We run ocean surveys for clients and build our own field equipment. Ship time is our largest cost, so we need a long-endurance underwater glider that works alone between a few port calls.

1. We will build 20 a year. The aim is €80,000 each for parts, shop work and assembly, without instruments.
2. It works in salt water from the surface to 1,000 m, and passes a proof test at 1.25 times that pressure.
3. It stays out for two months of back-to-back full-depth dives, making good 0.75 knot, in water of 1,022 to 1,027 kg/m³.
4. For short stretches it must run level at 2 knots.
5. Ready for sea it weighs no more than 200 kg. With wings off it fits a crate 2.9 × 0.6 × 0.6 m inside; with wings on it passes a 1.25 m gate.
6. A deck hook 50 mm thick lifts it. Allow a snatch of twice its weight, and half that load on a second line at the tail.
7. It carries a conductivity and temperature probe in the open stream. At least two more instruments need 15 V and data, with 4 kg allowed for them.
8. If the main supply or the computer fails, it must still rise from full depth. At the surface it reports its position by satellite.
9. Our wet connectors and test plugs are 7/16-20 UNF with O-rings; keep to them.
10. The main computer and radio must come out without disturbing the batteries. Every closed hull gets a vacuum leak check before launch.
11. Drifting weed must slide off the wings.

## Design

**What the sea asks for**

At 1,000 m the pressure is 1,025 × 9.81 × 1,000 = 10.1 MPa, and 12.6 MPa at proof.

I assume a 26° glide and a drag coefficient of 0.5 on the hull's frontal area. Making good 0.75 knot then means 0.43 m/s along the path and 4 N of drag, so 4 / sin 26° = 9 N of net weight or lift. Ballasted for mid-range water, density can take another 4 N. I provide 20 N each way, which is 2 L of volume change each way.

A full dive takes about 2.95 h. Two months hold about 500 of them, so energy per stroke matters.

**Main choices**

| Question | Taken | Rejected |
|---|---|---|
| Changing volume | Pump oil into an outside bladder | A 170 mm piston against the sea needs 22,700 mm² × 10.1 MPa = 229 kN |
| Hull | 6061-T6 tube, 10 mm wall | Wound carbon is lighter, but needs mandrels, curing and its own qualification for 20 a year |
| Energy | Lithium primary cells, 415 Wh/kg, 51 kg | Rechargeables at about 200 Wh/kg weigh 105 kg; neutral trim cannot carry the difference |
| Closing the hull | One central tie rod | Screws round each joint must enter a sealed 10 mm wall |
| Sprinting | Two thrusters beside the tail | One on the axis blocks the way to the tie rod and vacuum port |

The cost aim settles the hull material.

**A hull that holds 1,000 m**

The tubes are 330 mm outside and 310 mm inside. Hoop stress at the bore is 2p × 165² / (165² − 155²) = 17p: 171 MPa at depth and 214 MPa at proof, against 276 MPa yield. Collapse is estimated at 15 MPa, still to be tested.

Our lathe bores 320 mm deep, so each 638 mm hull is two 319 mm halves bonded over a ring frame. Separable spigots carry two 5 mm O-rings in 4 mm of radial depth, a 20% squeeze.

The tie rod is turned by a 5 mm key through the vacuum port. About 5 N m gives 5 / (0.2 × 0.010) = 2.5 kN. Its head has 3 mm of end play, because the hull shortens at depth.

**Moving four litres of oil**

The reservoir has a 170 mm bore and 184 mm of stroke, 4.16 L for 4.0 L of oil. A 0.4 cm³ pump needs 10.1 MPa × 0.4 cm³ / 2π = 0.64 N m before losses; its geared motor gives 1.0 N m at 1,000 rpm. Filling takes ten minutes, about 20 Wh at 120 W.

Hull vacuum returns the oil at the surface: 24 kPa × 22,700 mm² = 545 N. A regulator limits the return at depth. The return valve shuts without power.

**Steering with the battery**

The forward battery, 29.6 kg, slides 45 mm each way. Level trim lies 9 mm forward of its middle, leaving 36 mm for nose-down. That shifts 1.07 kg m against an estimated righting arm of 7.6 mm × 178.5 kg = 1.36 kg m, about 38° from the battery alone. The volume change in the nose tips the hull the same way, and the battery then trims the angle.

Even with the hull on end the battery pulls only 29.6 × 9.81 = 290 N. The drive is rated at 500 N. The M12 × 1.75 screw locks itself, so no brake is needed. Two 20 mm rails guide the battery in acetal bushes. The stop buffers on them are 26 mm across and clear the lead nut's rim by 34 − 20 − 13 = 1 mm; at 28 mm they would just touch it at full forward travel.

The rudder sees about 4.5 N at 2 knots, 19 mm behind its hinge: 0.09 N m against the actuator's 0.4 N m.

**Thrusters without a shaft seal**

At 2 knots drag is 23 N, or 24 W of useful power. Each thruster has 0.2 N m × 314 rad/s = 63 W at its shaft. A 0.5 N m magnetic coupling drives through a closed titanium can, so nothing in a thruster rotates through a pressure seal. The propeller shaft runs wet in ceramic bearings.

Each dry boom is a closed hull of its own, so it has its own 7/16-20 vacuum port. This enters from the outboard side, 52 mm behind the boom's nose, where the 34 mm boom is solid round its 10.5 mm cable way. From a face 15 mm off the axis that leaves 15 − 5.25 = 9.75 mm of thread, and the plug can be reached with the tail cone on.

**Lifting**

Twice the weight is 3.5 kN. At the hoop's crown, 0.182 × 3,500 N × 86.5 mm = 55 N m on a 26 × 9 mm section gives 157 MPa. The 12 × 25 mm rail below sees 1,750 N × 93 mm, 132 MPa at its bolt hole. The tail strut takes 1,750 N at its eye; the antenna hole is its weak section, at 85 MPa.

**How the pieces are made**

At 20 a year I avoid tooling except for the bladder.

| Pieces | Material | Process and what it asks |
|---|---|---|
| Tubes, frames, rings, caps | 6061-T6 | Turned; rings and caps then milled; tubes painted, the rest anodised |
| Manifold, bulkhead, hoop, wing rails, strut | 6061-T6 | Milled from few sides; straight drilled oil galleries |
| Bay and pitch battery plates, wings | 6061-T6 | Laser-cut flat; precise holes finished afterwards |
| Nose, tail, fin, rudder, ducts, propellers, probe body | PA12 | Powder-printed and painted; tail split to suit the printer |
| Reservoir piston, bushes, buffers | Acetal | Turned |
| Propeller shafts, drop weight | Stainless 316 | Turned |
| Lead screw, nut | Stainless 303, phosphor bronze | Turned |
| Coupling cans | Titanium grade 2 | Turned, 1 mm wall |
| Bladder halves | NBR | Moulded, bonded at the rim |
| Electronics tray | 5052-H32 | Laser-cut and bent |

Pump, motors, valves, cells, magnets, sensors and connectors are bought.

**Power and leads past a moving battery**

There are 248 cells, four in series for 15 V: 248 × 85 Wh = 21.1 kWh. The batteries have room for 264, but then only the 1.4 kg of trim weights could give way to instruments, 2.6 kg too little. So the middle layer of each battery holds eight empty tubes in place of cells, which keeps the trim and frees 16 × 0.189 = 3.0 kg. Fixed leads pass the sliding battery inside a 22 mm conduit; the battery's own lead has a free loop. Pump and thrusters never run together. An emergency pack feeds the computer, watchdog, radio and burn wire.

**Assembly and service**

The engine and pitch drive go onto the front cap, then the forward hull, payload bay, aft hull and aft battery. The computer and radio sit on a tray fixed to the aft cap. With the wing rails off and the rod undone, this chassis draws out 130 mm on its service loops, is unplugged, and comes out with the emergency pack while both main batteries stay. Vacuum is drawn through the last open port.

**Check against the brief**

1. Cost: not costed; parts, shop hours and assembly must be priced against the €80,000 before release. The aluminium hull, cut plates and printed covers serve it. Volume: the processes suit 20 a year.
2. Depth and proof: calculated for the tubes, to be tested. The caps' flat floors, 34 and 40 mm thick and weakened by ports, still need their stresses worked out at 12.6 MPa. Salt water: paint, anodising and zinc anodes guard the hull; whether the zinc lasts two months has to be calculated. Bought parts rated for 1,000 m need clearance for the proof pressure.
3. Endurance and speed: to be tested. 21.1 kWh over 1,460 h allows 14.4 W, before the cells that 8 costs; pumping takes 6.8 W. A power budget must show that the other 7.6 W suffice. Water range: met at the assumed drag, 9 + 4 = 13 N of the 20 N.
4. 2 knots: to be tested; shaft power is five times the useful power needed.
5. Mass: met, 168 kg specified; the build estimate with oil, cables and 3 kg of instruments is 178.5 kg, to be weighed. Crate: met, about 2,576 × 425 × 528 mm. Gate: met, 1,130 mm.
6. Lifting: to be tested. Hoop, rail and strut hold by the stresses above; their bolted joints need a load test. The hoop clears 66 mm over its rail.
7. Probe: met, mounted outside the hull. Instruments: four 15 V data ports, met. Their mass: met, 3.0 kg freed in the batteries and 1.4 kg of trim weights to exchange make 4.4 kg. The 16 cells given up, 1.4 kWh or 0.9 W, are the price of the aluminium hull. Until instruments are fitted, 3 kg of ballast takes their place in the middle of the bay; it isn't in the model yet.
8. Ascent: missed, as the drop weight is too small. If the computer fails, the watchdog releases it after five minutes, 57 m deeper at 0.19 m/s; an hour would let the glider sink 0.19 m/s × 3,600 s = 680 m to 16.9 MPa, past its estimated collapse. A heavier, steeper dive and the wire's burning time must still be checked against the proof depth of 1,250 m. The rest is to be tested. The weight, 3 kg, gives 25.7 N. Full oil withdrawal and light water take 24.4 N, so the margin is only 1.3 N and a small leak defeats it. The weight must grow; by how much has to be worked out, and each kilogram added under water costs five cells of the aft battery. Its room in the tail and the trim must be checked too: a kilogram moved 620 mm aft takes 620 / 29.6 = 21 mm of the forward battery's 36 mm for nose-down. Satellite reporting: not yet met after a failure; an air bladder raises the tail and its antenna. Its pump and valve need the main supply and the computer: they must get emergency power and switches on the watchdog, or the dropped weight alone must be shown to lift the antenna clear. That the radio reports by itself with the computer down isn't shown either, and has to be designed in.
9. Connectors: met on the hull's wet connectors and all vacuum plugs.
10. Service: met. Vacuum check: met, the main hull and both dry thruster booms each have a port for it. The forward drive board still needs the forward hull off.
11. Weed: to be tested; the wings sweep 47.5°. Hoop and ducts can still catch it, and need sloped deflectors if the trial shows so.

The model below still lacks the heavier drop weight, the 3 kg of ballast and a sure way to report after a failure. These hold up its release.

design.py (build123d, millimetres) builds the pieces and their assembly, and ends with product, the parts list, where each made piece names the folder of its shop programs. Its other words: bodies: what moves as one, the first standing still; joins: how the copies of a body hold; joints: a tree, each at 0 in the pose drawn; stops: copies that meet at the end of a range; couples: gears, screws, belts and cables; springs: their two ends; cables: drawn only; order: each copy with the way it comes from, and how far; show: about six seconds of the product at work; yearly: how many are made in a year; spec: the ratings, loads, sizes and flows of such a product; drives: what moves each axis; balances: it walks, flies, swims or balances. Part 1 of 5:

FILE: design.py
import functools
import math

from build123d import *


# ---------------------------------------------------------------- pressure hull
HULL_R = 165
WALL = 10
BORE_R = HULL_R - WALL
SEAT_L, LEAD_IN = 32, (1.5, 2.6)  # seal seat in each tube end
SPIGOT_R, SPIGOT_L = BORE_R - 0.15, 28
CORD, GROOVE_R, GROOVE_W, GROOVES = 5, BORE_R - 4, 6.8, (6, 16.4)  # two O-rings on each spigot
RING_BORE_R, RIB_R, RIB_W = 143, 130, 24
FRONT_RING_W, RING_W, AFT_BAND_W = 30, 24, 26
LONG_HULL_L, BAY_HULL_L = 638, 314
HALF_HULL_L = LONG_HULL_L / 2  # the lathe bores 320 mm: each long hull is two halves, sealed and bonded over a frame, their butt filled and painted
FRONT_RING_Y = 435
FORE_HULL_Y = FRONT_RING_Y + FRONT_RING_W
FORE_RING_Y = FORE_HULL_Y + LONG_HULL_L + RING_W / 2
BAY_HULL_Y = FORE_RING_Y + RING_W / 2
AFT_RING_Y = BAY_HULL_Y + BAY_HULL_L + RING_W / 2
AFT_HULL_Y = AFT_RING_Y + RING_W / 2
AFT_CAP_Y = AFT_HULL_Y + LONG_HULL_L
FRAME_YS = (FORE_HULL_Y + HALF_HULL_L, AFT_HULL_Y + HALF_HULL_L)
NOTCH_R, NOTCH_DEEP, NOTCH_Z, NOTCH_FLOOR = 19, 11, 34, SPIGOT_R + 1.25  # half moons for the separating tool
FLAT_R, SPOT_FACE_D = HULL_R - 0.5, 20.5  # flats and spot faces under the wing rails and connectors
SADDLE_ANGLES, PORT_ANGLES, PROBE_ANGLE = (-12, 12), (-27, 27), -60  # degrees from the top toward port
RING_HOLE_ANGLES, SIDE_ANGLES = (45, 135, -45, -135), (90, -90)
PORT_D = 11.11  # 7/16-20 UNF ports for bulkhead connectors and plugs
EDGE_BREAK = 0.3  # on cut edges that a hand meets; those that the chamfer mill or the tumbler breaks are not drawn

FRONT_FACE_Y, FRONT_FLOOR_T = 254, 34
DOME_SEAT_R, DOME_NECK_R = 158.2, 151
OIL_PORT, ALTIMETER_PORT, FRONT_ANODE, LOW_PLUG_L = (0, 0), (-113, 0), (96, -56), 58
AFT_FACE_Y, AFT_FLOOR_T, SKIRT_R = 2210, 40, 160.3
AFT_FLOOR_Y = AFT_FACE_Y - AFT_FLOOR_T
VACUUM_PORT, AIR_PORT, PRESSURE_PORT, RELIEF_PORT = (0, 0), (0, -42), (-48, -72), (-48, -30)
SENSOR_SEAT_D, SENSOR_SEAT_DEEP, SENSOR_SEAT_ANGLE = 12.45, 2.4, 12  # O-ring seat of an SAE J1926 size 4 port
THRUSTER_PORTS, RUDDER_PORT, ANTENNA_PORT = [(85, -45), (-85, -45)], (46, 92), (-46, 92)
BURN_PORT, SPARE_PORTS, ANODES = (42, -88), [(-78, 80), (78, 80)], [(84, -100), (-84, -100)]
CONNECTOR_PORTS = [*THRUSTER_PORTS, RUDDER_PORT, BURN_PORT, *SPARE_PORTS]
AIR_BLADDER_R, AIR_BLADDER_BORE_R, AIR_BLADDER_YS = 68, 16, (50, 185)  # a ring: the tie rod's key and the vacuum tool pass through it from the tail's flood hole

# ---------------------------------------------------------------- nose and tail covers
OGIVE_L, COVER_T = 360, 3.5  # both ends are half an ellipse
NOSE_SEAM_Y, DOME_END_Y, DOME_SCREW_Y, DOME_SCREW_R = 108, 363, 311, 157
DOME_SLOT_W, DOME_SLOT_L, TIP_SCREW_R, TIP_SCREW_Y, TIP_VENT_Y = 8, 71, 108, 102, 75
SEAM_VENTS = range(0, 360, 30)
TAIL_Y, TAIL_OGIVE_Y = AFT_CAP_Y + AFT_BAND_W, 2180
TAIL_SPLIT_Y, LAP_R, LAP_L = 2411, 122, 10  # a glued and painted-over lap, as the printer takes 284 mm
TAIL_SCREW_Y, TAIL_SCREW_ANGLES = 2198, (27, 153, -153, -27)
FIN_SLOT, BOOM_SLOT, WEIGHT_SLOT = (31, 2502), (43, 2388), (63, 2283, 2494)  # width and stations
ALTIMETER_TILT, ALTIMETER_SCREWS, ALTIMETER_BEND_Z = 26, [(14, -26), (-14, -26)], -12
ALTIMETER_SHEET, ALTIMETER_SHELF, ALTIMETER_AT, ALTIMETER_HOLES = 2, 58, 33, [(16, 0), (-16, 0)]

# ---------------------------------------------------------------- buoyancy engine
MANIFOLD_Y, MANIFOLD_T, MANIFOLD_TOP, MANIFOLD_SIDE = FRONT_FACE_Y + FRONT_FLOOR_T, 32, 108, 62
MANIFOLD_BACK = MANIFOLD_Y + MANIFOLD_T
MANIFOLD_SCREWS = [(62, 58), (-62, 58), (70, -93), (-70, -93)]
SPRING_STACK = 5.5  # disc springs under these screws follow the cap's floor, which bows 0.3 at depth
ENGINE_BELLY = [(102, 26), (102, -72), (74, -102), (30, -121)]
RESERVOIR, RESERVOIR_R, RESERVOIR_WALL, RESERVOIR_SUNK = (0, -24), 85, 5, 10
RESERVOIR_Y = MANIFOLD_BACK - RESERVOIR_SUNK
STROKE, PISTON_L, PISTON_FLOOR, GUIDE_ROD_D = 92, 32, 20, 12  # 4.16 litres from end to end, so the 4.0 of oil never press the piston onto the bulkhead
RESERVOIR_L = 2 * STROKE + PISTON_L
BULKHEAD_SUNK, BULKHEAD_T, ROD_SUNK = 3, 12, 5
BULKHEAD_Y = RESERVOIR_Y + RESERVOIR_L - BULKHEAD_SUNK
BULKHEAD_BACK = BULKHEAD_Y + BULKHEAD_T
PILLAR_W, PILLAR_X, PILLAR_L = 12, 92, BULKHEAD_Y - MANIFOLD_BACK
PILLARS = [(x, RESERVOIR[1] + z) for x in (PILLAR_X, -PILLAR_X) for z in (40, -40)]
GALLERY_Y, CROSS_GALLERY_Y, OIL_SEAL, LEAD_CHAMFER = 11, 23.5, (16, 1.5), 1
PUMP, PUMP_PORTS, PUMP_BOLTS = (-10, 92), [(-10, 0), (10, 0)], [(x, z) for x in (11, -11) for z in (11, -11)]
VALVE, VALVE_PORTS, VALVE_BOLTS = (37, 85), [(-7, 7), (7, -7)], [(-12, -12), (12, 15)]
SUCTION_Z, RETURN_Z, SUCTION_D = 31, 38, 8
FILTER, FILTER_D, FILTER_T, PLENUM_D, PLENUM_DEEP = (-32, 22), 44, 3, 40, 2  # 12 cm2 of mesh lose 1.4 kPa in cold oil
VALVE_FOOT, REGULATOR_L = (34, 38), 20
VALVE_Y = MANIFOLD_BACK + REGULATOR_L
CHECK_BLOCK_L, PUMP_L, BELL_L, BELL_FLOOR, BELL_W, PUMP_MOTOR_L = 16, 60, 44, 6, 45, 114
PUMP_MOTOR_SCREWS = [(x, z) for x in (18.5, -18.5) for z in (18.5, -18.5)]
PUMP_Y = MANIFOLD_BACK + CHECK_BLOCK_L
BELL_Y = PUMP_Y + PUMP_L
COUPLING_L, COUPLING_SCREWS = 28, (6, 22)
WIRE_POT, WIRE_POT_SCREWS, WIRE_HOLE_D = (0, -70), [(19, -70), (-19, -70)], 10
BLADDER_Y, BLADDER_R, BLADDER_DEEP, BLADDER_NECK = 180, 124, 50, 68

# ---------------------------------------------------------------- pitch drive and batteries
CELL_D, CELL_L, CELL_PITCH, CELL_GRAMS = 33.5, 111, 33.8, 205  # double-D lithium cells
SPACER_WALL, SPACER_GRAMS = 1, 16  # empty tubes in place of cells, whose mass is left to instruments
LAYER_L, PITCH_LAYERS, AFT_LAYERS, PACK_R = CELL_L + 1, 3, 5, 139
PITCH_TRAVEL, BUFFER_L, BUSH_FLANGE, PITCH_PLATE_T = 45, 24, 3, 5
CIRCLIP_GROOVE, CIRCLIP_T = (22.9, 1.3), 1.2  # DIN 471 for 24
RAILS, RAIL_D, RAIL_SUNK = [(34, 0), (-34, 0)], 20, 3
PITCH_PACK_Y = BULKHEAD_BACK + BUFFER_L + PITCH_TRAVEL + BUSH_FLANGE
PITCH_PACK_END = PITCH_PACK_Y + 2 * PITCH_PLATE_T + PITCH_LAYERS * LAYER_L
ROD_PLATE_Y, ROD_PLATE_T = PITCH_PACK_END + BUSH_FLANGE + PITCH_TRAVEL + BUFFER_L, 10
ROD_BOSS_D, ROD_BOSS_L, BOSS_CHAMFER, BOSS_THREAD_L, BOSS_RELIEF_D, BOSS_FUNNEL_D = 21.7, 55, 2.5, 28, 10.5, 15
RAIL_Y = BULKHEAD_BACK - RAIL_SUNK
RAIL_L = ROD_PLATE_Y + RAIL_SUNK - RAIL_Y
LEAD_D, LEAD, LEAD_SCREW_Y, LEAD_THREAD = 12, 1.75, 527, (11, 149)  # runs in PTFE grease
NUT_FLANGE, NUT_L, NUT_SCREW_R = 6, 28, 16
BEARING_Y, BEARING_SPAN, BEARING_W, BEARING_FLANGE, BEARING_SEAT, BUSH_SEAT = 685, 20, 7, 1.5, 21.99, 24
BEARING_BLOCK_Y, BEARING_BLOCK_T = BEARING_Y + BEARING_FLANGE, BEARING_SPAN - 2 * BEARING_FLANGE
MOTOR_PLATE_Y, MOTOR_PLATE_T, MOUNT_TOP = 748, 8, 18
PITCH_COUPLING_Y, PITCH_MOTOR_L, PITCH_MOTOR_SCREWS = 718, 105, [(13, 0), (0, 13), (-13, 0), (0, -13)]
POT_Z, POT_SCREW_X, POT_THREAD_L, WINDOW_R = 25, 12, 10, 98
CONDUIT, CONDUIT_D, CONDUIT_WALL, CONDUIT_HOLE_D, CONDUIT_WAY_D, CONDUIT_SUNK = (18, -31), 22, 1, 25, 20.5, 5  # the fixed leads and their plugs pass the moving battery inside it
CONDUIT_Y, PITCH_MOTOR_END = BULKHEAD_BACK - CONDUIT_SUNK, MOTOR_PLATE_Y + MOTOR_PLATE_T + PITCH_MOTOR_L
CONDUIT_L = ROD_PLATE_Y + CONDUIT_SUNK - 0.5 - CONDUIT_Y
CONDUIT_WINDOWS, CONDUIT_WINDOW_L, CONDUIT_WINDOW_X = (BULKHEAD_BACK + 1, PITCH_MOTOR_END + 3), 28, -2
STUD_R, PITCH_STUD_ANGLES = 131, (30, 150, 210, 330)
AFT_STUDS = [(STUD_R, 0), (34, -122), (-34, -122), (-STUD_R, 0)]
PACK_FUSES, PACK_FUSE_L, FUSE_D, FUSE_STEM = [(-115, -48), (-118, 29)], 22, 11.91, 4.4  # 15/32-32 UNS panel bushings
AFT_PACK_Y, AFT_PLATE_T, AFT_PACK_HOLLOW = AFT_RING_Y + 39, 8, [(99, 48), (99, 18), (83, 18), (83, -13.5)]
AFT_PACK_END = AFT_PACK_Y + 2 * AFT_PLATE_T + AFT_LAYERS * LAYER_L
HANGER_Z, HANGER_LEG, HANGER_T, HANGER_L, HANGER_HOLES, HANGER_SCREW_Z, HANGER_PIN = -56, 20, 5, 80, (28, -28), 13, 11
TRACK_W, TRACK_H, TRACK_L, TRACK_ANGLES = 10, 15, LONG_HULL_L - 2 * SPIGOT_L - 4, (155, 205)  # two rails carry the aft battery through its tube and over the frame
TRACK_R, TRACK_WEB = BORE_R - 0.1 - TRACK_H, TRACK_H - (BORE_R - RING_BORE_R)

# ---------------------------------------------------------------- payload bay, tie rod and tray
BAY_PLATE_T, BAY_SCREW_R, BAY_SCREW_ANGLES = 5, 136.5, range(15, 360, 60)
FORE_PLATE_Y, AFT_PLATE_Y = FORE_RING_Y - RIB_W / 2 - BAY_PLATE_T, AFT_RING_Y + RIB_W / 2
WEIGHT_R, WEIGHT_HOLES, WEIGHT_T = 105, range(15, 360, 30), 15
WEIGHT_ANGLES = (90, 150, 210)  # 1.4 kg trim to neutral and upright; they give way to instruments
BAY_SOCKETS, CANISTERS = [(-48, 8), (48, 8)], [(84, 24), (-84, 24)]
GUIDE_TUBE, GUIDE_TUBE_Y, GUIDE_TUBE_END = (28, 22), 1060, AFT_PLATE_Y + 12
FUNNEL_D, FUNNEL_MOUTH, FUNNEL_L, FUNNEL_GRIP = 40, 36, 14, 16  # catches the boss 9 off the axis; the battery's weight sags it by 4
TIE_ROD_D, TIE_ROD_Y, TIE_ROD_END = 10, 1100, 2155
ROD_TIP_Y, ROD_HEAD_Y, ROD_FITTING_R, ROD_PIN_D, ROD_THREAD_L, ROD_KEY = 995, 2135, 8, 4, 92, 5.06  # the thread bites 80 from home, and draws every joint shut
YOKE, YOKE_FLOOR, YOKE_BORE, YOKE_SCREWS, YOKE_VENT = (50, 25), 10, 17, [(19, 0), (-19, 0)], (14, 8)
YOKE_Y = ROD_HEAD_Y - YOKE_FLOOR
YOKE_L = AFT_FLOOR_Y - YOKE_Y
TRAY_Y, TRAY_L, TRAY_W, TRAY_Z, TRAY_T, TRAY_FLANGE = 1560, 604, 190, 22, 3, 25
TRAY_TOP = TRAY_Z + TRAY_T
TRAY_TIE_HOLES, TRAY_TIE_Z, TRAY_TIE_D = range(31, TRAY_L - 20, 25), 18, 4
FORE_BLOCK_Y, FORE_BLOCK_L, AFT_BLOCK_Y, AFT_BLOCK_L, BLOCK_W, BLOCK_Z = 1580, 50, 2030, 30, 28, -8
FORE_BLOCK_SCREWS, AFT_BLOCK_SCREWS = [(x, y) for x in (9.5, -9.5) for y in (10, 40)], [(9.5, 15), (-9.5, 15)]
ROD_PIN_YS = (TIE_ROD_Y + 13, TIE_ROD_END - 10)
BRACKET_LEG, BRACKET_T, BRACKET_L = 40, 5, 140
BRACKET_CAP_SCREWS, BRACKET_TRAY_SCREWS = [(50, 50), (-50, 50)], [(x, AFT_FLOOR_Y - 25) for x in (-60, -36, 36, 60)]
AIR_PUMP, AIR_VALVE, EMERGENCY_PACK, MODEM = (50, 1975), (50, 2100), (-40, 1975), (-12, 1770)
AIR_PUMP_LUG, AIR_VALVE_LUG, EMERGENCY_LUG, EMERGENCY_L, MODEM_LUG, MODEM_W = 36, 22, 46, 80, 28, 45

# ---------------------------------------------------------------- circuit boards
BOARD_T, LOW_STANDOFF, HIGH_STANDOFF = 1.6, 8, 30
FLIGHT_BOARD, COMMS_BOARD, DRIVE_BOARD, THRUSTER_BOARD, SCIENCE_BOARD, LEAK_BOARD = (160, 220), (110, 130), (90, 140), (110, 110), (120, 80), (44, 44)
FLIGHT_Y, COMMS_Y, THRUSTER_BOARD_Y, FORE_DRIVE_Y, SCIENCE_Z = 1935, 1640, 1975, 430, 70
BOARD_INSET, FORE_LEAK_Z, LEAK_Z, LEAK_HOLES = 5, -119, -106, [(17, 13), (-17, 13)]
POWER_SOCKETS = {"pitch battery": (52, -94), "aft battery": (32, -94), "aft link": (-26, -94), "fore link": (-50, -94)}
SIGNAL_ROW = ("port D", "enable", "air pump", "air valve", "burn wire", "leak", "pressure", "emergency battery", "service", "port C")
FLIGHT_SOCKETS = {**POWER_SOCKETS, **{name: (13.5 * (k - 4.5), 97) for k, name in enumerate(SIGNAL_ROW)}, "communications": (-68, 76)}
DRIVE_SOCKETS = {"input B": (29, 70), "link": (14, 70), "motor B": (-3, 70), "input A": (-18, 70), "leak": (-30, 70), "motor A": (45, -4), "servo": (45, -26), "sounder": (45, -46)}
THRUSTER_SOCKETS = {"port thruster": (32, 55), "link": (10, 55), "rudder": (-10, 55), "starboard thruster": (-32, 55)}
COMMS_SOCKETS, LEAK_SOCKET = {"link": (30, 65), "modem": (0, 65), "modem antenna": (-22, 65), "antenna": (-38, 65)}, (0, 22)
SCIENCE_SOCKETS = {"link": (-44, 26), "probe": (-36, -28), "port A": (-8, -28), "port B": (20, -28)}
# on each board, sockets with unlike pins have unlike housings, so that no lead fits where it would do harm
PEGS = {"Mini-Fit 2x3": (6.6, 8.4), "Mini-Fit 2x4": (6.6, 12.6), "Micro-Fit 2x4": (4.7, 4.7), "Micro-Fit 1x4": (4.7, 4.7), "Micro-Fit": (4.7, 0)}  # behind the edge, and apart
DRIVE_HOUSINGS = {"link": "Mini-Fit 2x3", "motor A": "Mini-Fit 2x4", "motor B": "Micro-Fit 2x4", "sounder": "Micro-Fit 1x4"}
THRUSTER_HOUSINGS = {"link": "Mini-Fit 2x3", "port thruster": "Mini-Fit 2x4", "starboard thruster": "Mini-Fit 2x4"}

# ---------------------------------------------------------------- wings, lifting hoop and probe
HOLE_PITCH = 25.4
WING_RAIL_L, WING_RAIL_H, WING_RAIL_T, WING_RAIL_WEB = AFT_CAP_Y + AFT_BAND_W / 2 - AFT_RING_Y, 40, 15, 6
WING_RAIL_END_H, WING_RAIL_TAIL, WING_RAIL_TAPER, WING_RAIL_TIP = 24, 82, 42, 5
WING_RAIL_HOLES = [67 + k * HOLE_PITCH for k in range(22)]
HOLDER_Y, HOLDER_L, HOLDER_T, HOLDER_SEAT = 1490, 298, 23, 9
HOLDER_X = HULL_R + WING_RAIL_T
HOLDER_SCREWS = [AFT_RING_Y + WING_RAIL_HOLES[k] - HOLDER_Y for k in (0, 1, 10)]
WING_T, WING_ROOT_X, WING_Y, WING_ROOT_L, WING_SPAN, WING_TIP_L, WING_SWEEP = 5, HOLDER_X + 2, 1580, 160, 565, 109, 47.5
WING_SCREWS, WING_SCREW_Z, WING_PLAY = [(13, y) for y in (22, 72, 138)], 7, 0.2  # they pinch the slot shut on the root
HOOP_Y, LIFT_RAIL_Z, LIFT_RAIL_H, LIFT_RAIL_T = (FORE_RING_Y + AFT_RING_Y) / 2, 185, 25, 12
LIFT_SPAN, HOOP_BOLT_Y = AFT_RING_Y - FORE_RING_Y, 3 * HOLE_PITCH
HOOP_Z, HOOP_R, HOOP_T, HOOP_W, HOOP_FOOT, LIFT_TOP, SADDLE_T = 182, 91, 9, 26, 30, 204, 8
PROBE_R, GUARD_R, GUARD_T, GUARD_FOOT, GUARD_Y, GUARD_L = 207, 13.5, 1.5, 186, 25, 176
GUARD_SLOTS, GUARD_SLOT_W, GUARD_SLOT_Z = (26, 68, 110, 150), 8, 205
GUARD_WINDOWS, GUARD_WINDOW, GUARD_WINDOW_Z = (47, 89, 130), (28, 10), 195
GUARD_SCREWS, GUARD_SCREW_Z, GUARD_SCREW_D, CELL_Y, PROBE_CELL_L = (8, 166), 191, 3.2, 36, 152
PROBE_SCREWS, PROBE_FOOT_Z = [(15, 0), (-15, 0)], 172
PROBE_SLOT_SKIN = 2  # over the sensor's lead
PORT_AXIS, PORT_BODY_L, PIGTAIL_L = 13, 62, 88

# ---------------------------------------------------------------- fin, rudder and drop weight; stations from the aft cap's face
STRUT_W, STRUT_UNDER, STRUT_ROOT_Z = 28, 143, 88
STRUT_FOOT_W, STRUT_FOOT_T, STRUT_FOOT_ZS, STRUT_SCREWS = 60, 16, (72, 140), [(x, z) for x in (22, -22) for z in (82, 128)]
FIN_Z, FIN_TOP, FIN_STEP, FIN_FRONT, FIN_BACK, FIN_T, FIN_LEAN = 170, 345, 320, 146, 269, 30, 12
TONGUE, TONGUE_T, TONGUE_TOP, FIN_SCREWS, FIN_SCREW_Z = (188, 250), 12, 205, (198, 237), 195
FIN_CAP_T, FIN_CAP_FRONT, FIN_CAP_SCREWS, FIN_CAP_SCREW_X, FIN_CAP_SCREW_Z = 6, 213, (228, 248), 9.8, 336
CAP_TONGUE, CAP_TONGUE_T, CAP_TONGUE_Z = (221, 255), 10, 329
ANTENNA_D, ANTENNA_Z, ANTENNA_L, ANTENNA_WAY_D = 22, 240, 125, 13
BULGE_R, BULGE_L, BULGE_TAPER = 18, 18, 48
RUDDER_Y, RUDDER_Z, RUDDER_TOP, RUDDER_CHORD, RUDDER_T, RUDDER_RANGE = 276, 178, 343, 50, 12, 25
STOCK_D, STOCK_SHOULDER, STOCK_PIN_Z, STOCK_SCREW_Z, ACTUATOR_LUG = 11, 205, 222, 150, 15
STOCK_SOCKET, RUDDER_SEAT = (5.05, 14), 14
WEIGHT_Z, DROP_Y, DROP_L, DROP_D, POST_STEM, POST_SEAT, POST_L = -121, 115, 150, 60, 18, 40, 184
POST_SLOT_W, POST_SLOT_Y, POST_SLOT_R, BURN_COLLAR = 6, 24, 6, 6  # the burn wire's lead lies in the post, so only a nut leaves with the weight
DROP_FLOOR = POST_L + BURN_COLLAR - DROP_Y
DROP_RECESS, DROP_BOLT_HOLE, SPRING_D, SPRING_WIRE, SPRING_FREE = (16, 15), 7, 28, 2.8, 160  # the spring pushes until the weight is off its post
BURN_NUT = DROP_Y + DROP_L - DROP_RECESS[1] - POST_L

# ---------------------------------------------------------------- thrusters; stations from the boom's nose
THRUSTER_X, THRUSTER_Y, TOE_OUT = 152, AFT_FACE_Y + 2, 3
BOOM_R, COLLAR_R, BOOM_L, BOOM_FLAT, POD_R, POD_END = 17, 20, 164, 12, 15, 300
COLLAR_GROOVE_YS, COLLAR_GROOVE_W = (144.5, 171), 2
BOOM_SCREW_Y, BOOM_SCREW_X, BOOM_DOWEL_Y, BOOM_DOWEL_D, BOOM_GLAND_Y = 30, 9, 12, 6, 49
BOOM_PORT_Y, BOOM_PORT_X, BOOM_PORT_FACE_D = 52, 15, 17  # the boom's own vacuum port, on the outboard side
THRUSTER_FOOT_SCREWS, THRUSTER_FOOT_T, THRUSTER_FOOT_H = [(x, z) for x in (-52, -38) for z in (8, -8)], 14, 28
DISC_Y, DISC_T, POD_Y, THRUSTER_MOTOR_L, THRUSTER_MOTOR_SCREWS = 132, 3, 150.5, 70, [(7.5, 0), (-7.5, 0)]
PROP_SHAFT_Y, PROP_SHAFT_L, PROP_BEARING_YS, HUB_SCREW_Y, PROP_PIN_Y = 182, 156, (193, 295), 187, 306
FLOOD_HOLE_D, FLOOD_HOLE_DEEP, POD_SPOT_FACE_D, POD_SPOT_FACE_R = 4, 7.5, 6, POD_R - 0.5  # on the inboard side
POD_THREAD, BOOM_THREAD_Y, BOOM_FLAT_L, MOTOR_ROOM_D, CABLE_WAY_D = (36, 1), 151, BOOM_GLAND_Y + 7, 23, 10.5
CAN_L, CAN_END, POD_ROOM_L, POD_BORE, PROP_SHAFT_D, PROP_THREAD_L, PROP_HUB_L = 43, 3, 32.5, 9.5, 5, 11, 30
OUTER_MAGNET_Y, MOTOR_ROOM_Y = 152, DISC_Y - THRUSTER_MOTOR_L - 2
DUCT_Y, DUCT_L, DUCT_R, DUCT_BORE_R, DUCT_HUB_Y, DUCT_SCREW_Y, DUCT_STRUTS = 278, 84, 44, 40, 260, 268, 5
BLADES, PROP_PITCH, PROP_R = 3, 60, 39

# ---------------------------------------------------------------- standard holes
PITCH = {3: 0.5, 4: 0.7, 5: 0.8, 6: 1, 8: 1.25, 10: 1.5, 12: 1.75, PORT_D: 1.27, FUSE_D: 0.79}
CORE = {3: 2.5, 4: 3.3, 5: 4.2, 6: 5, 8: 6.8, 10: 8.5, 12: 10.2, PORT_D: 9.9, FUSE_D: 11.1}
CLEAR = {3: 3.4, 4: 4.5, 5: 5.5, 6: 6.6, 8: 9}
HEAD = {3: 5.5, 4: 7, 5: 8.5, 6: 10, 8: 13}
COUNTERBORE = {3: 6.5, 4: 8, 5: 9.5, 6: 11}
KEY = {3: 2.5, 4: 3, 5: 4, 6: 5, 8: 6}
FWD, AFT, UP, DOWN, PORT, STBD = (0, -1, 0), (0, 1, 0), (0, 0, 1), (0, 0, -1), (1, 0, 0), (-1, 0, 0)
ON_BASE, ON_TOP = (Align.CENTER, Align.CENTER, Align.MIN), (Align.CENTER, Align.CENTER, Align.MAX)


def sin(angle):
    return math.sin(math.radians(angle))


def cos(angle):
    return math.cos(math.radians(angle))


def tan(angle):
    return math.tan(math.radians(angle))


def seat(at, way):
    """A place on a face; its z points out of the material."""
    return Location(Plane(origin=at, x_dir=(0, 1, 0) if way[0] else (1, 0, 0), z_dir=way))


def facing(way, level, spots):
    """Seats on one face square to an axis; each spot gives the other two coordinates."""
    axis = [abs(v) for v in way].index(1)
    return [seat((*spot[:axis], level, *spot[axis:]), way) for spot in spots]


def radial(angles, y, r):
    """Seats round the hull, with their y pointing aft."""
    return [Rot(0, angle, 0) * Pos(0, y, r) for angle in angles]


def circle(r, angles):
    return [(r * sin(angle), r * cos(angle)) for angle in angles]


def moved(spots, by):
    return [(u + by[0], v + by[1]) for u, v in spots]


def mirrored(half):
    return [*half, *((-u, *rest) for u, *rest in reversed(half))]


def corners(size):
    """The four fixing holes of a board."""
    return [(x * (size[0] / 2 - BOARD_INSET), y * (size[1] / 2 - BOARD_INSET)) for x in (1, -1) for y in (1, -1)]


def across(y):
    """The plane square to the hull axis, drawn in x and z; it faces forward."""
    return Plane.XZ.offset(-y)


def outline(points, radius=0, plane=Plane.XY):
    """A closed outline; a point's third number rounds that corner, radius all the others."""
    with BuildSketch(plane) as sketch:
        flat = [p[:2] for p in points]
        turn = sum(a[0] * b[1] - b[0] * a[1] for a, b in zip(flat, flat[1:] + flat[:1]))
        Polygon(*(flat if turn > 0 else flat[::-1]), align=None)
        for point in points:
            if rounding := point[2] if len(point) > 2 else radius:
                fillet(sketch.vertices().sort_by_distance((*point[:2], 0))[0], rounding)
    return sketch.sketch


def holes(seats, d, depth, over=0):
    with Locations(*(place * Pos(0, 0, over) for place in seats)):
        Cylinder(d / 2, depth + over, align=ON_TOP, mode=Mode.SUBTRACT)


def tapped(seats, m, grip, core=0):
    """Blind threads for a screw that goes grip deep; core is the depth of a longer drilling."""
    holes(seats, m, grip + 2 * PITCH[m])
    holes(seats, CORE[m], core or grip + 4 * PITCH[m])


def counterbored(seats, m, depth, sunk):
    holes(seats, CLEAR[m], depth)
    holes(seats, COUNTERBORE[m], 0, over=sunk)


def countersunk(seats, m, depth):
    holes(seats, CLEAR[m], depth)
    with Locations(*(place * Pos(0, 0, -1.12 * m) for place in seats)):
        Cone(0, 1.12 * m + 1, 1.12 * m + 1, align=ON_BASE, mode=Mode.SUBTRACT)


def posts(seats, d, height):
    with Locations(*seats):
        Cylinder(d / 2, height, align=ON_BASE)


def hexagon(flats, z, height, mode=Mode.ADD):
    with BuildSketch(Plane.XY.offset(z)) as sketch:
        RegularPolygon(flats / 2, 6, major_radius=False)
    extrude(sketch.sketch, amount=height, mode=mode)


def block(xs, ys, zs, mode=Mode.ADD):
    with Locations((min(xs), min(ys), min(zs))):
        Box(abs(xs[1] - xs[0]), abs(ys[1] - ys[0]), abs(zs[1] - zs[0]), align=Align.MIN, mode=mode)


def sleeve(bore, outside, length, edge=0.3):
    """Half section of a plain ring with broken edges."""
    a, b = bore / 2, outside / 2
    inner = [(a + edge, length), (a, length - edge), (a, edge), (a + edge, 0)] if bore else [(0, length), (0, 0)]
    return outline([(b - edge, 0), (b, edge), (b, length - edge), (b - edge, length), *inner])


# ================================================================ pressure hull
def spigot(y, way, grooves=GROOVES, root=0):
    """Outside of a spigot, from the flange at y to its end."""
    steps = [(SPIGOT_R, root)]
    for start in grooves:
        steps += [(SPIGOT_R, start), (GROOVE_R, start), (GROOVE_R, start + GROOVE_W), (SPIGOT_R, start + GROOVE_W)]
    steps += [(SPIGOT_R, SPIGOT_L - 2), (SPIGOT_R - 0.8, SPIGOT_L), (RING_BORE_R + 0.5, SPIGOT_L), (RING_BORE_R, SPIGOT_L - 0.5)]
    return [(r, y + way * along) for r, along in steps]


def hull_section(length):
    end = [(HULL_R, EDGE_BREAK), (HULL_R - EDGE_BREAK, 0), (BORE_R + LEAD_IN[0], 0), (BORE_R, LEAD_IN[1])]
    return outline([*end, *((r, length - y) for r, y in reversed(end))])


def ring_section(width, rib=0):
    inside = [(RING_BORE_R, rib / 2), (RIB_R, rib / 2), (RIB_R, -rib / 2), (RING_BORE_R, -rib / 2)] if rib else []
    corner = [(HULL_R, width / 2 - EDGE_BREAK), (HULL_R - EDGE_BREAK, width / 2)]
    return outline([*((r, -y) for r, y in reversed(corner)), *corner, *spigot(width / 2, 1), *inside, *spigot(-width / 2, -1)[::-1]])


def notch_seats(y, way):
    """Two half moons in the flange edge at y, which faces aft (1) or forward (-1)."""
    spot = (y + way * (NOTCH_R - NOTCH_DEEP), way * NOTCH_Z)
    return facing(PORT, NOTCH_FLOOR, [spot]) + facing(STBD, -NOTCH_FLOOR, [(spot[0], -spot[1])])


def notches(y, way):
    holes(notch_seats(y, way), 2 * NOTCH_R, 0, over=12)


def rail_flats(y):
    for side in (1, -1):
        block((side * FLAT_R, side * (HULL_R + 1)), (y - 14, y + 14), (-15, 15), Mode.SUBTRACT)
    tapped(radial(SIDE_ANGLES, y, FLAT_R), 5, 9)


def sealed_ports(angles, y):
    seats = radial(angles, y, FLAT_R)
    holes(seats, SPOT_FACE_D, 0, over=1)
    tapped(seats, PORT_D, 12, core=FLAT_R - RIB_R + 1)


def joint_ring():
    """What both bay rings have."""
    revolve(ring_section(RING_W, RIB_W), axis=Axis.Y)
    for way in (1, -1):
        notches(way * RING_W / 2, way)
    tapped(radial(SADDLE_ANGLES, 0, HULL_R), 6, 17)
    tapped(radial(RING_HOLE_ANGLES, 0, HULL_R), 5, 8)
    holes(facing(AFT, RIB_W / 2, circle(BAY_SCREW_R, BAY_SCREW_ANGLES)), 5, RIB_W)  # for the bay plate


@functools.cache
def make_long_hull_half():
    with BuildPart() as hull:
        revolve(hull_section(HALF_HULL_L), axis=Axis.Y)
    return hull.part


@functools.cache
def make_hull_frame():  # its bead lies between the lead-ins of both halves
    aft, fore = (spigot(0, way, GROOVES[1:], LEAD_IN[1]) for way in (1, -1))
    with BuildPart() as frame:
        revolve(outline([(SPIGOT_R + LEAD_IN[0], 0), *aft, *fore[::-1]]), axis=Axis.Y)
    return frame.part


def make_bay_hull():
    with BuildPart() as hull:
        revolve(hull_section(BAY_HULL_L), axis=Axis.Y)
    return hull.part


def make_front_ring():
    with BuildPart() as ring:
        revolve(ring_section(FRONT_RING_W), axis=Axis.Y)
        notches(FRONT_RING_W / 2, 1)
        tapped(radial(SIDE_ANGLES + SADDLE_ANGLES, FRONT_RING_W / 2 - 5, HULL_R), 4, 6)
    return ring.part


def make_fore_ring():
    with BuildPart() as ring:
        joint_ring()
        tapped(radial((*SIDE_ANGLES, PROBE_ANGLE), 0, HULL_R), 5, 9)
    return ring.part


def make_aft_ring():
    with BuildPart() as ring:
        joint_ring()
        rail_flats(0)
        sealed_ports((*PORT_ANGLES, PROBE_ANGLE), 0)
        tapped([Rot(0, PROBE_ANGLE, 0) * Pos(*spot, HULL_R) for spot in PROBE_SCREWS], 4, 9)
    return ring.part


def make_front_cap():
    length, band, floor = FRONT_RING_Y - FRONT_FACE_Y, DOME_END_Y - FRONT_FACE_Y, FRONT_FLOOR_T
    outside = [(0, 0), (126, 0), (DOME_NECK_R, 24), (DOME_NECK_R, 74), (DOME_SEAT_R, 86), (DOME_SEAT_R, band), (HULL_R, band), (HULL_R, length)]
    inside = [(BORE_R + LEAD_IN[0], length), (BORE_R, length - LEAD_IN[1]), (BORE_R, length - SEAT_L), (152, length - SEAT_L), (152, 129), (130, 74), (130, floor + 3), (127, floor), (0, floor)]
    with BuildPart() as cap:
        revolve(outline(outside + inside), axis=Axis.Y)
        tapped(facing(FWD, 0, [OIL_PORT, ALTIMETER_PORT]), PORT_D, 12, core=floor)
        tapped(facing(AFT, floor, MANIFOLD_SCREWS), 6, 13)
        tapped(facing(FWD, 0, [FRONT_ANODE]), 6, 8)
        tapped(radial(SIDE_ANGLES, DOME_SCREW_Y - FRONT_FACE_Y, DOME_NECK_R), 6, 10)
        holes(radial([0], band + 5, HULL_R), 4, 2)  # marks the top
    return cap.part


def make_aft_cap():
    face, floor = AFT_FACE_Y - AFT_CAP_Y, AFT_FLOOR_Y - AFT_CAP_Y
    skirt = [(SKIRT_R, AFT_BAND_W), (SKIRT_R, face - 5), (152, face), (0, face)]
    with BuildPart() as cap:
        revolve(outline([(HULL_R, 0), (HULL_R, AFT_BAND_W), *skirt, (0, floor), (RING_BORE_R, floor, 25), *spigot(0, -1)[::-1]]), axis=Axis.Y)
        notches(0, -1)
        rail_flats(AFT_BAND_W / 2)
        sealed_ports(PORT_ANGLES, AFT_BAND_W / 2)
        tapped(radial(TAIL_SCREW_ANGLES, TAIL_SCREW_Y - AFT_CAP_Y, SKIRT_R), 4, 8)
        tapped(facing(AFT, face, [VACUUM_PORT, AIR_PORT, RELIEF_PORT, ANTENNA_PORT, *CONNECTOR_PORTS]), PORT_D, 12, core=AFT_FLOOR_T)
        tapped(facing(FWD, floor, [PRESSURE_PORT]), PORT_D, 12, core=AFT_FLOOR_T)
        with Locations(*facing(FWD, floor, [PRESSURE_PORT])):
            Cone(SENSOR_SEAT_D / 2 - SENSOR_SEAT_DEEP * tan(SENSOR_SEAT_ANGLE), SENSOR_SEAT_D / 2, SENSOR_SEAT_DEEP, align=ON_TOP, mode=Mode.SUBTRACT)
        tapped(facing(AFT, face, STRUT_SCREWS), 8, 14)
        tapped(facing(AFT, face, ANODES), 6, 10)
        tapped(facing(AFT, face, mirrored(moved(THRUSTER_FOOT_SCREWS, (THRUSTER_X, 0)))), 5, 11)
        tapped(facing(AFT, face, [(0, WEIGHT_Z)]), 12, POST_STEM)
        tapped(facing(FWD, floor, BRACKET_CAP_SCREWS), 6, 11)
        tapped(facing(FWD, floor, YOKE_SCREWS), 5, 10)
        tapped(facing(FWD, floor, moved(LEAK_HOLES, (0, LEAK_Z))), 3, 5)
    return cap.part


# ================================================================ nose and tail covers
def ogive(centre, y0, y1, wall=0):
    """Half section of an end's skin between two stations; centre is where its ellipse is widest."""
    with BuildSketch() as sketch:
        with Locations((0, centre)):
            Ellipse(HULL_R - wall, OGIVE_L - wall)
            if y0 < centre < y1:
                Rectangle(HULL_R - wall, OGIVE_L, align=(Align.MIN, Align.MIN if centre - y0 > y1 - centre else Align.MAX))
        with Locations((0, y0)):
            Rectangle(HULL_R + 1, y1 - y0, align=Align.MIN, mode=Mode.INTERSECT)
    return sketch.sketch


def slot(plane, width, y0, y1):
    """A round-ended slot along y."""
    with BuildSketch(plane) as sketch:
        with Locations((0, (y0 + y1) / 2)):
            SlotOverall(y1 - y0, width, rotation=90)
    return sketch.sketch


TIP_SCREWS = circle(TIP_SCREW_R, RING_HOLE_ANGLES)


def make_nose_tip():
    with BuildPart() as tip:
        posts(facing(FWD, NOSE_SEAM_Y, TIP_SCREWS), 14, 40)  # bosses
        revolve(ogive(OGIVE_L, 6, NOSE_SEAM_Y + 1, COVER_T / 2), axis=Axis.Y, mode=Mode.INTERSECT)
        revolve(ogive(OGIVE_L, 0.8, NOSE_SEAM_Y) - ogive(OGIVE_L, 6, NOSE_SEAM_Y + 1, COVER_T), axis=Axis.Y)
        holes(facing(FWD, TIP_SCREW_Y, TIP_SCREWS), CLEAR[4], 7)
        holes(facing(FWD, TIP_SCREW_Y, TIP_SCREWS), 9, 0, over=50)
        holes(facing(FWD, -1, [(0, 0)]), 14, 8)
        holes(radial(range(0, 360, 90), TIP_VENT_Y, 110), 4, 20)
        holes(radial(SEAM_VENTS, NOSE_SEAM_Y, 125), 5, 20)
    return tip.part


def make_nose_dome():
    length, centre, screws = DOME_END_Y - NOSE_SEAM_Y, OGIVE_L - NOSE_SEAM_Y, DOME_SCREW_Y - NOSE_SEAM_Y
    with BuildPart() as dome:
        revolve(ogive(centre, 0, length), axis=Axis.Y)
        with BuildPart(mode=Mode.SUBTRACT):
            revolve(ogive(centre, 6, length - 23, COVER_T), axis=Axis.Y)
            holes(facing(AFT, 12, TIP_SCREWS), 12, 7)  # bosses
            holes(radial(SIDE_ANGLES, screws, DOME_NECK_R), 26, 0, over=20)
        holes(facing(AFT, length, [(0, 0)]), 2 * DOME_SEAT_R + 0.6, 24)
        with BuildSketch(across(6)):  # front bulkhead with a bar for the altimeter
            Circle(100)
            with Locations((0, ALTIMETER_SCREWS[0][1])):
                Rectangle(220, 24, mode=Mode.SUBTRACT)
        extrude(amount=6, mode=Mode.SUBTRACT)
        posts(facing(AFT, 6, ALTIMETER_SCREWS), 12, 6)
        holes(facing(FWD, 0, TIP_SCREWS + ALTIMETER_SCREWS), 5, 9)  # for heat-set inserts
        holes(radial(SEAM_VENTS, 0, 125), 5, 27)
        holes(radial(SIDE_ANGLES, screws, DOME_SCREW_R), CLEAR[6], 8)
        holes(radial(SIDE_ANGLES, screws, DOME_SCREW_R), 17, 0, over=10)
        for place in radial(RING_HOLE_ANGLES, 0, 150):
            extrude(slot(Plane(place), DOME_SLOT_W, length - DOME_SLOT_L, length + 10), amount=20, mode=Mode.SUBTRACT)
    return dome.part


def tail_slots(origin):
    """Ways for the fin strut, both booms and the drop weight; the first three open forward."""
    for angles, (width, end) in (([0], FIN_SLOT), (SIDE_ANGLES, BOOM_SLOT)):
        for place in radial(angles, -origin, 50):
            extrude(slot(Plane(place), width, TAIL_Y - 30, end), amount=130, mode=Mode.SUBTRACT)
    extrude(slot(Plane(radial([180], -origin, 50)[0]), *WEIGHT_SLOT), amount=130, mode=Mode.SUBTRACT)


def make_tail_cone():
    length, centre, seat_l = TAIL_SPLIT_Y - TAIL_Y, TAIL_OGIVE_Y - TAIL_Y, AFT_FACE_Y - TAIL_Y
    with BuildPart() as cone:
        revolve(ogive(centre, 0, length), axis=Axis.Y)
        revolve(ogive(centre, seat_l, length - LAP_L, COVER_T), axis=Axis.Y, mode=Mode.SUBTRACT)
        holes(facing(AFT, length, [(0, 0)]), 2 * LAP_R, LAP_L)
        holes(facing(FWD, 0, [(0, 0)]), 2 * SKIRT_R + 0.5, seat_l)
        tail_slots(TAIL_Y)
        countersunk(radial(TAIL_SCREW_ANGLES, TAIL_SCREW_Y - TAIL_Y, HULL_R - 0.5), 4, 8)
    return cone.part


def make_tail_tip():
    centre = TAIL_OGIVE_Y - TAIL_SPLIT_Y
    with BuildPart() as tip:
        revolve(ogive(centre, 0, centre + OGIVE_L - 4), axis=Axis.Y)
        posts(facing(FWD, 0, [(0, 0)]), 2 * LAP_R - 0.3, LAP_L)  # the lap
        holes(facing(FWD, -LAP_L, [(0, 0)]), 2 * (LAP_R - COVER_T), LAP_L + 12)
        revolve(ogive(centre, 12, centre + OGIVE_L - 8, COVER_T), axis=Axis.Y, mode=Mode.SUBTRACT)
        holes(facing(AFT, centre + OGIVE_L + 1, [(0, 0)]), 40, 12)  # flood hole
        tail_slots(TAIL_SPLIT_Y)
    return tip.part


def shelf_place():
    """The middle of the altimeter's seat under its bracket; z points along the beam."""
    bend, reach = 2 * ALTIMETER_SHEET, ALTIMETER_AT
    y = -bend + ALTIMETER_SHEET * sin(ALTIMETER_TILT) - reach * cos(ALTIMETER_TILT)
    z = ALTIMETER_BEND_Z + ALTIMETER_SHEET * cos(ALTIMETER_TILT) + reach * sin(ALTIMETER_TILT)
    return seat((0, y, z), (0, -sin(ALTIMETER_TILT), -cos(ALTIMETER_TILT)))


def make_altimeter_bracket():
    t, tilt = ALTIMETER_SHEET, ALTIMETER_TILT
    knee = (-2 * t, ALTIMETER_BEND_Z)
    with BuildPart() as bracket:
        with BuildSketch(Plane.YZ):
            with BuildLine():
                bend = CenterArc(knee, 1.5 * t, 0, 90 - tilt)
                Line(bend @ 0, (-t / 2, ALTIMETER_SCREWS[0][1] - 10))
                PolarLine(bend @ 1, ALTIMETER_SHELF, 180 - tilt)
            trace(line_width=t)
        extrude(amount=25, both=True)
        holes(facing(AFT, 0, ALTIMETER_SCREWS), CLEAR[4], t)
        holes([shelf_place() * Pos(*spot) for spot in ALTIMETER_HOLES], CLEAR[4], t)
    return bracket.part


# ================================================================ buoyancy engine
SUCTION, DELIVERY = moved(PUMP_PORTS, PUMP)
VALVE_IN, VALVE_OUT = moved(VALVE_PORTS, VALVE)


def make_manifold():
    back, floor = MANIFOLD_T, MANIFOLD_T - RESERVOIR_SUNK
    with BuildPart() as manifold:
        extrude(outline(mirrored([(MANIFOLD_SIDE, MANIFOLD_TOP), (MANIFOLD_SIDE, 84, 9), *ENGINE_BELLY]), 8, across(back)), amount=back)
        holes(facing(AFT, back, [RESERVOIR]), 2 * (RESERVOIR_R + RESERVOIR_WALL) + 0.2, RESERVOIR_SUNK)
        chamfer(manifold.edges().filter_by(GeomType.CIRCLE).group_by(Axis.Y)[-1].sort_by(SortBy.RADIUS)[-1], LEAD_CHAMFER)
        holes(facing(AFT, floor, [RESERVOIR]), GUIDE_ROD_D + 0.1, 8)
        holes(facing(AFT, back, MANIFOLD_SCREWS), CLEAR[6], back)
        counterbored(facing(FWD, 7, PILLARS), 6, back, 7)
        # suction: reservoir, filter, pump
        tapped(facing(UP, MANIFOLD_TOP, [(SUCTION[0], GALLERY_Y)]), 10, 10, core=MANIFOLD_TOP - SUCTION_Z + 5)
        holes(facing(AFT, floor, [FILTER]), FILTER_D, FILTER_T)
        holes(facing(AFT, floor - FILTER_T, [FILTER]), PLENUM_D, PLENUM_DEEP)
        holes(facing(AFT, floor, [(SUCTION[0], SUCTION_Z)]), SUCTION_D, floor - GALLERY_Y)
        # delivery: pump, front cap, and across to the return valve
        tapped(facing(UP, MANIFOLD_TOP, [(DELIVERY[0], GALLERY_Y)]), 12, 12, core=MANIFOLD_TOP - OIL_PORT[1] + 5)
        tapped(facing(PORT, MANIFOLD_SIDE, [(CROSS_GALLERY_Y, DELIVERY[1])]), 8, 8, core=MANIFOLD_SIDE - DELIVERY[0] + 6)
        holes(facing(FWD, 0, [OIL_PORT]), 6, GALLERY_Y)
        holes(facing(FWD, 0, [OIL_PORT]), *OIL_SEAL)
        # return: flow regulator, valve, reservoir
        holes(facing(AFT, floor, [(VALVE_OUT[0], RETURN_Z)]), 6, floor - GALLERY_Y)
        tapped(facing(UP, MANIFOLD_TOP, [(VALVE_OUT[0], GALLERY_Y)]), 10, 10, core=MANIFOLD_TOP - RETURN_Z + 6)
        holes(facing(AFT, back, [SUCTION, DELIVERY, VALVE_OUT]), 5, back - GALLERY_Y)
        holes(facing(AFT, back, [VALVE_IN]), 5, back - CROSS_GALLERY_Y)
        tapped(facing(AFT, back, moved(PUMP_BOLTS, PUMP) + moved(VALVE_BOLTS, VALVE)), 4, 9)
    return manifold.part


def make_reservoir():
    a, b, length = RESERVOIR_R, RESERVOIR_R + RESERVOIR_WALL, RESERVOIR_L - 0.3
    groove = [(b, 3.5), (b - 1.5, 3.5), (b - 1.5, 6.2), (b, 6.2)]
    with BuildPart() as tube:
        revolve(outline([(b - 0.6, 0), (b, 1.5), *groove, (b, length - 0.6), (b - 0.6, length), (a + 1, length), (a, length - 3), (a, 3), (a + 1, 0)]), axis=Axis.Y)
    return tube.part


def make_piston():
    r, rod = RESERVOIR_R - 0.35, GUIDE_ROD_D / 2 + 0.1
    face = [(19, 0), (20, 1), (r - 1, 1)]  # only the hub meets the manifold, so the ports stay open
    outside = [*face, (r, 2), (r, 6), (RESERVOIR_R - 3, 6), (RESERVOIR_R - 3, 10.8), (r, 10.8), (r, PISTON_L - 1), (r - 1, PISTON_L)]
    inside = [(77, PISTON_L), (77, PISTON_FLOOR), (rod, PISTON_FLOOR), (rod, 10.7), (rod + 1.5, 10.7), (rod + 1.5, 8), (rod, 8), (rod, 0.5), (rod + 0.5, 0)]
    with BuildPart() as piston:
        revolve(outline(outside + inside), axis=Axis.Y)
        tapped(facing(AFT, PISTON_FLOOR, [(0, WIRE_POT[1] - RESERVOIR[1])]), 4, 8)
    return piston.part


def make_guide_rod():
    with BuildPart() as rod:
        revolve(sleeve(0, GUIDE_ROD_D, RESERVOIR_L + 12.5, 0.8), axis=Axis.Y)
    return rod.part


@functools.cache
def make_pillar():
    with BuildPart() as pillar:
        block((-PILLAR_W / 2, PILLAR_W / 2), (0, PILLAR_L), (-PILLAR_W / 2, PILLAR_W / 2))
        tapped(facing(FWD, 0, [(0, 0)]) + facing(AFT, PILLAR_L, [(0, 0)]), 6, 13)
        holes(facing(PORT, PILLAR_W / 2, [(FORE_DRIVE_Y - MANIFOLD_BACK + y, 0) for _, y in corners(DRIVE_BOARD)[:2]]), 3, PILLAR_W)
    return pillar.part


def make_bulkhead():
    back = BULKHEAD_T
    with BuildPart() as plate:
        extrude(outline(mirrored([(40, 69), *ENGINE_BELLY]), 8, across(back)), amount=back)
        holes(facing(FWD, 0, [RESERVOIR]), 2 * (RESERVOIR_R + RESERVOIR_WALL) + 0.3, BULKHEAD_SUNK)
        holes(facing(FWD, BULKHEAD_SUNK, [RESERVOIR]), GUIDE_ROD_D + 0.1, ROD_SUNK)
        holes(facing(AFT, back, PILLARS + RAILS), CLEAR[6], back)
        holes(facing(AFT, back, RAILS), RAIL_D + 0.1, RAIL_SUNK)
        holes(facing(AFT, back, [(0, 0)]), 10, back)
        holes(facing(AFT, back, [(50, -52), (-50, -52), (0, 38)]), 36, back)
        holes(facing(AFT, back, [WIRE_POT]), WIRE_HOLE_D, back)  # passes the wire's anchor
        holes(facing(AFT, back, [CONDUIT]), CONDUIT_D + 0.2, CONDUIT_SUNK)
        holes(facing(AFT, back, WIRE_POT_SCREWS + moved(LEAK_HOLES, (0, FORE_LEAK_Z))), 3, back)
    return plate.part


def make_pump_bell():
    half = BELL_W / 2
    with BuildPart() as bell:
        extrude(outline(mirrored([(half, half), (half, -half)]), 3, across(BELL_L)), amount=BELL_L)
        holes(facing(AFT, BELL_L, [(0, 0)]), 40, BELL_L - BELL_FLOOR)
        holes(facing(FWD, 0, [(0, 0)]), 16.1, BELL_FLOOR)
        holes(facing(FWD, 0, PUMP_BOLTS), CLEAR[4], BELL_FLOOR)
        tapped(facing(AFT, BELL_L, PUMP_MOTOR_SCREWS), 3, 6)
        holes(facing(UP, half, [(0, BELL_FLOOR + 5 + y) for y in COUPLING_SCREWS]), 8, 4)  # for the key
    return bell.part


@functools.cache
def make_bladder_half():
    r, deep = BLADDER_R, BLADDER_DEEP
    outside = [(r + 7, 0), (r + 7, 2), (r, 2, 1), (r - 4, deep - 1, 26), (10, deep, 4), (10, BLADDER_NECK)]
    inside = [(7, BLADDER_NECK), (7, deep - 1.8, 5), (r - 5.7, deep - 2.8, 24.2), (r - 1.6, 0)]
    with BuildPart() as half:
        revolve(outline(outside + inside), axis=Axis.Y)
    return half.part


# ================================================================ pitch drive and batteries
NUT_SCREWS = circle(NUT_SCREW_R, RING_HOLE_ANGLES)
PITCH_STUDS = circle(STUD_R, PITCH_STUD_ANGLES)

MOUNT_PIN_YS = (BEARING_BLOCK_Y + BEARING_BLOCK_T / 2, MOTOR_PLATE_Y + MOTOR_PLATE_T / 2)
ROW = CELL_PITCH * sin(60)
LATTICE = [p for j in range(-4, 5) for i in range(-6, 7) if math.hypot(*(p := ((i + j / 2) * CELL_PITCH, j * ROW))) < PACK_R - CELL_D / 2]
# layers of 48 and 24 cells, in strings of four; the aft battery leaves out the lowest row and one more place
PITCH_CELLS = [p for p in LATTICE if math.hypot(*p) > 1.5 * CELL_PITCH]
AFT_CELLS = [(x, z) for x, z in LATTICE if -4 * ROW < z < 2 * ROW and (z < 0 or abs(x) > AFT_PACK_HOLLOW[0][0]) and (x, z) != (0, -2 * ROW)]
# eight places in the middle layer of each battery hold empty tubes, evenly about the axis
PITCH_SPACERS = [(x, z) for x, z in PITCH_CELLS if math.hypot(x, z) > 3.5 * CELL_PITCH and abs(z) > 2 * ROW]
AFT_SPACERS = [(x, z) for x, z in AFT_CELLS if abs(x) > 2 * CELL_PITCH and z > -1.5 * ROW]


@functools.cache
def make_pitch_rail():
    with BuildPart() as rail:
        revolve(sleeve(0, RAIL_D, RAIL_L, 1), axis=Axis.Y)
        tapped(facing(FWD, 0, [(0, 0)]) + facing(AFT, RAIL_L, [(0, 0)]), 6, 14)
        holes(facing(UP, RAIL_D / 2, [(0, y - RAIL_Y) for y in MOUNT_PIN_YS]), 4, RAIL_D)
    return rail.part


@functools.cache
def make_buffer():
    with BuildPart() as buffer:
        revolve(sleeve(RAIL_D - 0.1, 26, BUFFER_L, 0.8), axis=Axis.Y)  # clears the lead nut's rim by 1
    return buffer.part


def flanged_bush(bore, outside, flange, thick, length):
    """Half section; the flange lies before y = 0."""
    a, b = bore / 2, outside / 2
    return outline([(a + 0.4, -thick), (flange / 2, -thick), (flange / 2, 0), (b, 0), (b, length - 0.6), (b - 0.4, length), (a + 0.4, length), (a, length - 0.4), (a, 0.4 - thick)])


@functools.cache
def make_rail_bush():
    with BuildPart() as bush:
        revolve(flanged_bush(RAIL_D + 0.25, BUSH_SEAT + 0.08, 27, BUSH_FLANGE, 12), axis=Axis.Y)
        with BuildSketch() as groove:
            with Locations((CIRCLIP_GROOVE[0] / 2, PITCH_PLATE_T)):
                Rectangle(2, CIRCLIP_GROOVE[1], align=Align.MIN)
        revolve(groove.sketch, axis=Axis.Y, mode=Mode.SUBTRACT)
    return bush.part


def make_screw_bush():
    with BuildPart() as bush:
        revolve(flanged_bush(6.1, 10.06, 14, 2, 8), axis=Axis.Y)
    return bush.part


def make_lead_screw():
    r, (start, end) = LEAD_D / 2, LEAD_THREAD
    shoulder = BEARING_Y - LEAD_SCREW_Y
    nut = shoulder + BEARING_SPAN
    front = [(0, 0), (2.5, 0), (3, 0.5), (3, start), (r - 1.2, start), (r, start + 1.2), (r, end), (r - 1.3, end), (r - 1.3, end + 4), (r, end + 4), (r, shoulder)]
    with BuildPart() as screw:
        revolve(outline([*front, (4, shoulder), (4, nut + 10), (2.99, nut + 11), (2.99, nut + 24.5), (2.5, nut + 25), (0, nut + 25)]), axis=Axis.Y)
    return screw.part


def make_lead_nut():
    a, end = LEAD_D / 2, NUT_L - NUT_FLANGE
    with BuildPart() as nut:
        revolve(outline([(a, -NUT_FLANGE), (19.5, -NUT_FLANGE), (20, 0.5 - NUT_FLANGE), (20, 0), (11.95, 0), (11.95, end - 0.6), (11.35, end), (a, end)]), axis=Axis.Y)
        holes(facing(AFT, 0, NUT_SCREWS), CLEAR[4], NUT_FLANGE)
    return nut.part


def mount_blank(thick, pot_x):
    """A cross piece pinned to both rails, with a thread for the potentiometer."""
    with BuildSketch(across(thick)) as sketch:
        SlotCenterToCenter(2 * RAILS[0][0], 28)
        add(outline(mirrored([(17, MOUNT_TOP, 4), (32, 8), (32, -8), (17, -MOUNT_TOP, 4)])))
        fillet([v for v in sketch.vertices() if 20 < abs(v.X) < 26], 8)
    extrude(sketch.sketch, amount=thick)
    holes(facing(AFT, thick, RAILS), RAIL_D + 0.05, thick)
    holes(facing(UP, 14, [(x, thick / 2) for x, _ in RAILS]), 4, 28)
    tapped(facing(UP, MOUNT_TOP, [(pot_x, thick / 2)]), 3, 5)


def make_bearing_block():
    with BuildPart() as mount:
        mount_blank(BEARING_BLOCK_T, POT_SCREW_X)
        holes(facing(FWD, 0, [(0, 0)]), BEARING_SEAT, BEARING_BLOCK_T)  # M7 seat for two flanged SF608 bearings
    return mount.part


def make_motor_plate():
    with BuildPart() as mount:
        mount_blank(MOTOR_PLATE_T, -POT_SCREW_X)
        holes(facing(FWD, 0, [(0, 0)]), 16.1, MOTOR_PLATE_T)
        holes(facing(FWD, 0, PITCH_MOTOR_SCREWS), CLEAR[3], MOTOR_PLATE_T)
    return mount.part


def make_rod_plate():
    with BuildPart() as plate:
        extrude(outline(mirrored([(20, 30), (50, 14), (50, -16), (30, -48)]), 10, across(ROD_PLATE_T)), amount=ROD_PLATE_T)
        posts(facing(AFT, 0, [(0, 0)]), ROD_BOSS_D, ROD_BOSS_L)
        chamfer(plate.edges().sort_by(Axis.Y)[-1], BOSS_CHAMFER)
        holes(facing(AFT, ROD_BOSS_L, [(0, 0)]), 10, BOSS_THREAD_L)
        holes(facing(FWD, 0, [(0, 0)]), BOSS_RELIEF_D, ROD_BOSS_L - BOSS_THREAD_L)  # the rod's tip runs on through it
        with Locations(seat((0, ROD_BOSS_L, 0), AFT)):  # funnel for the rod's tip
            Cone(0, BOSS_FUNNEL_D / 2, BOSS_FUNNEL_D / 2, align=ON_TOP, mode=Mode.SUBTRACT)
        holes(facing(FWD, 0, RAILS), CLEAR[6], ROD_PLATE_T)
        holes(facing(FWD, 0, RAILS), RAIL_D + 0.1, RAIL_SUNK)
        holes(facing(FWD, 0, [CONDUIT]), CONDUIT_D + 0.2, CONDUIT_SUNK)
        holes(facing(FWD, 0, [CONDUIT]), CONDUIT_WAY_D, ROD_PLATE_T)
    return plate.part


def make_conduit():
    with BuildPart() as conduit:
        posts(facing(AFT, 0, [(0, 0)]), CONDUIT_D, CONDUIT_L)
        holes(facing(FWD, 0, [(0, 0)]), CONDUIT_D - 2 * CONDUIT_WALL, CONDUIT_L)
        for y in CONDUIT_WINDOWS:
            block((-CONDUIT_D, CONDUIT_WINDOW_X), (y - CONDUIT_Y, y - CONDUIT_Y + CONDUIT_WINDOW_L), (-CONDUIT_D, CONDUIT_D), Mode.SUBTRACT)
    return conduit.part
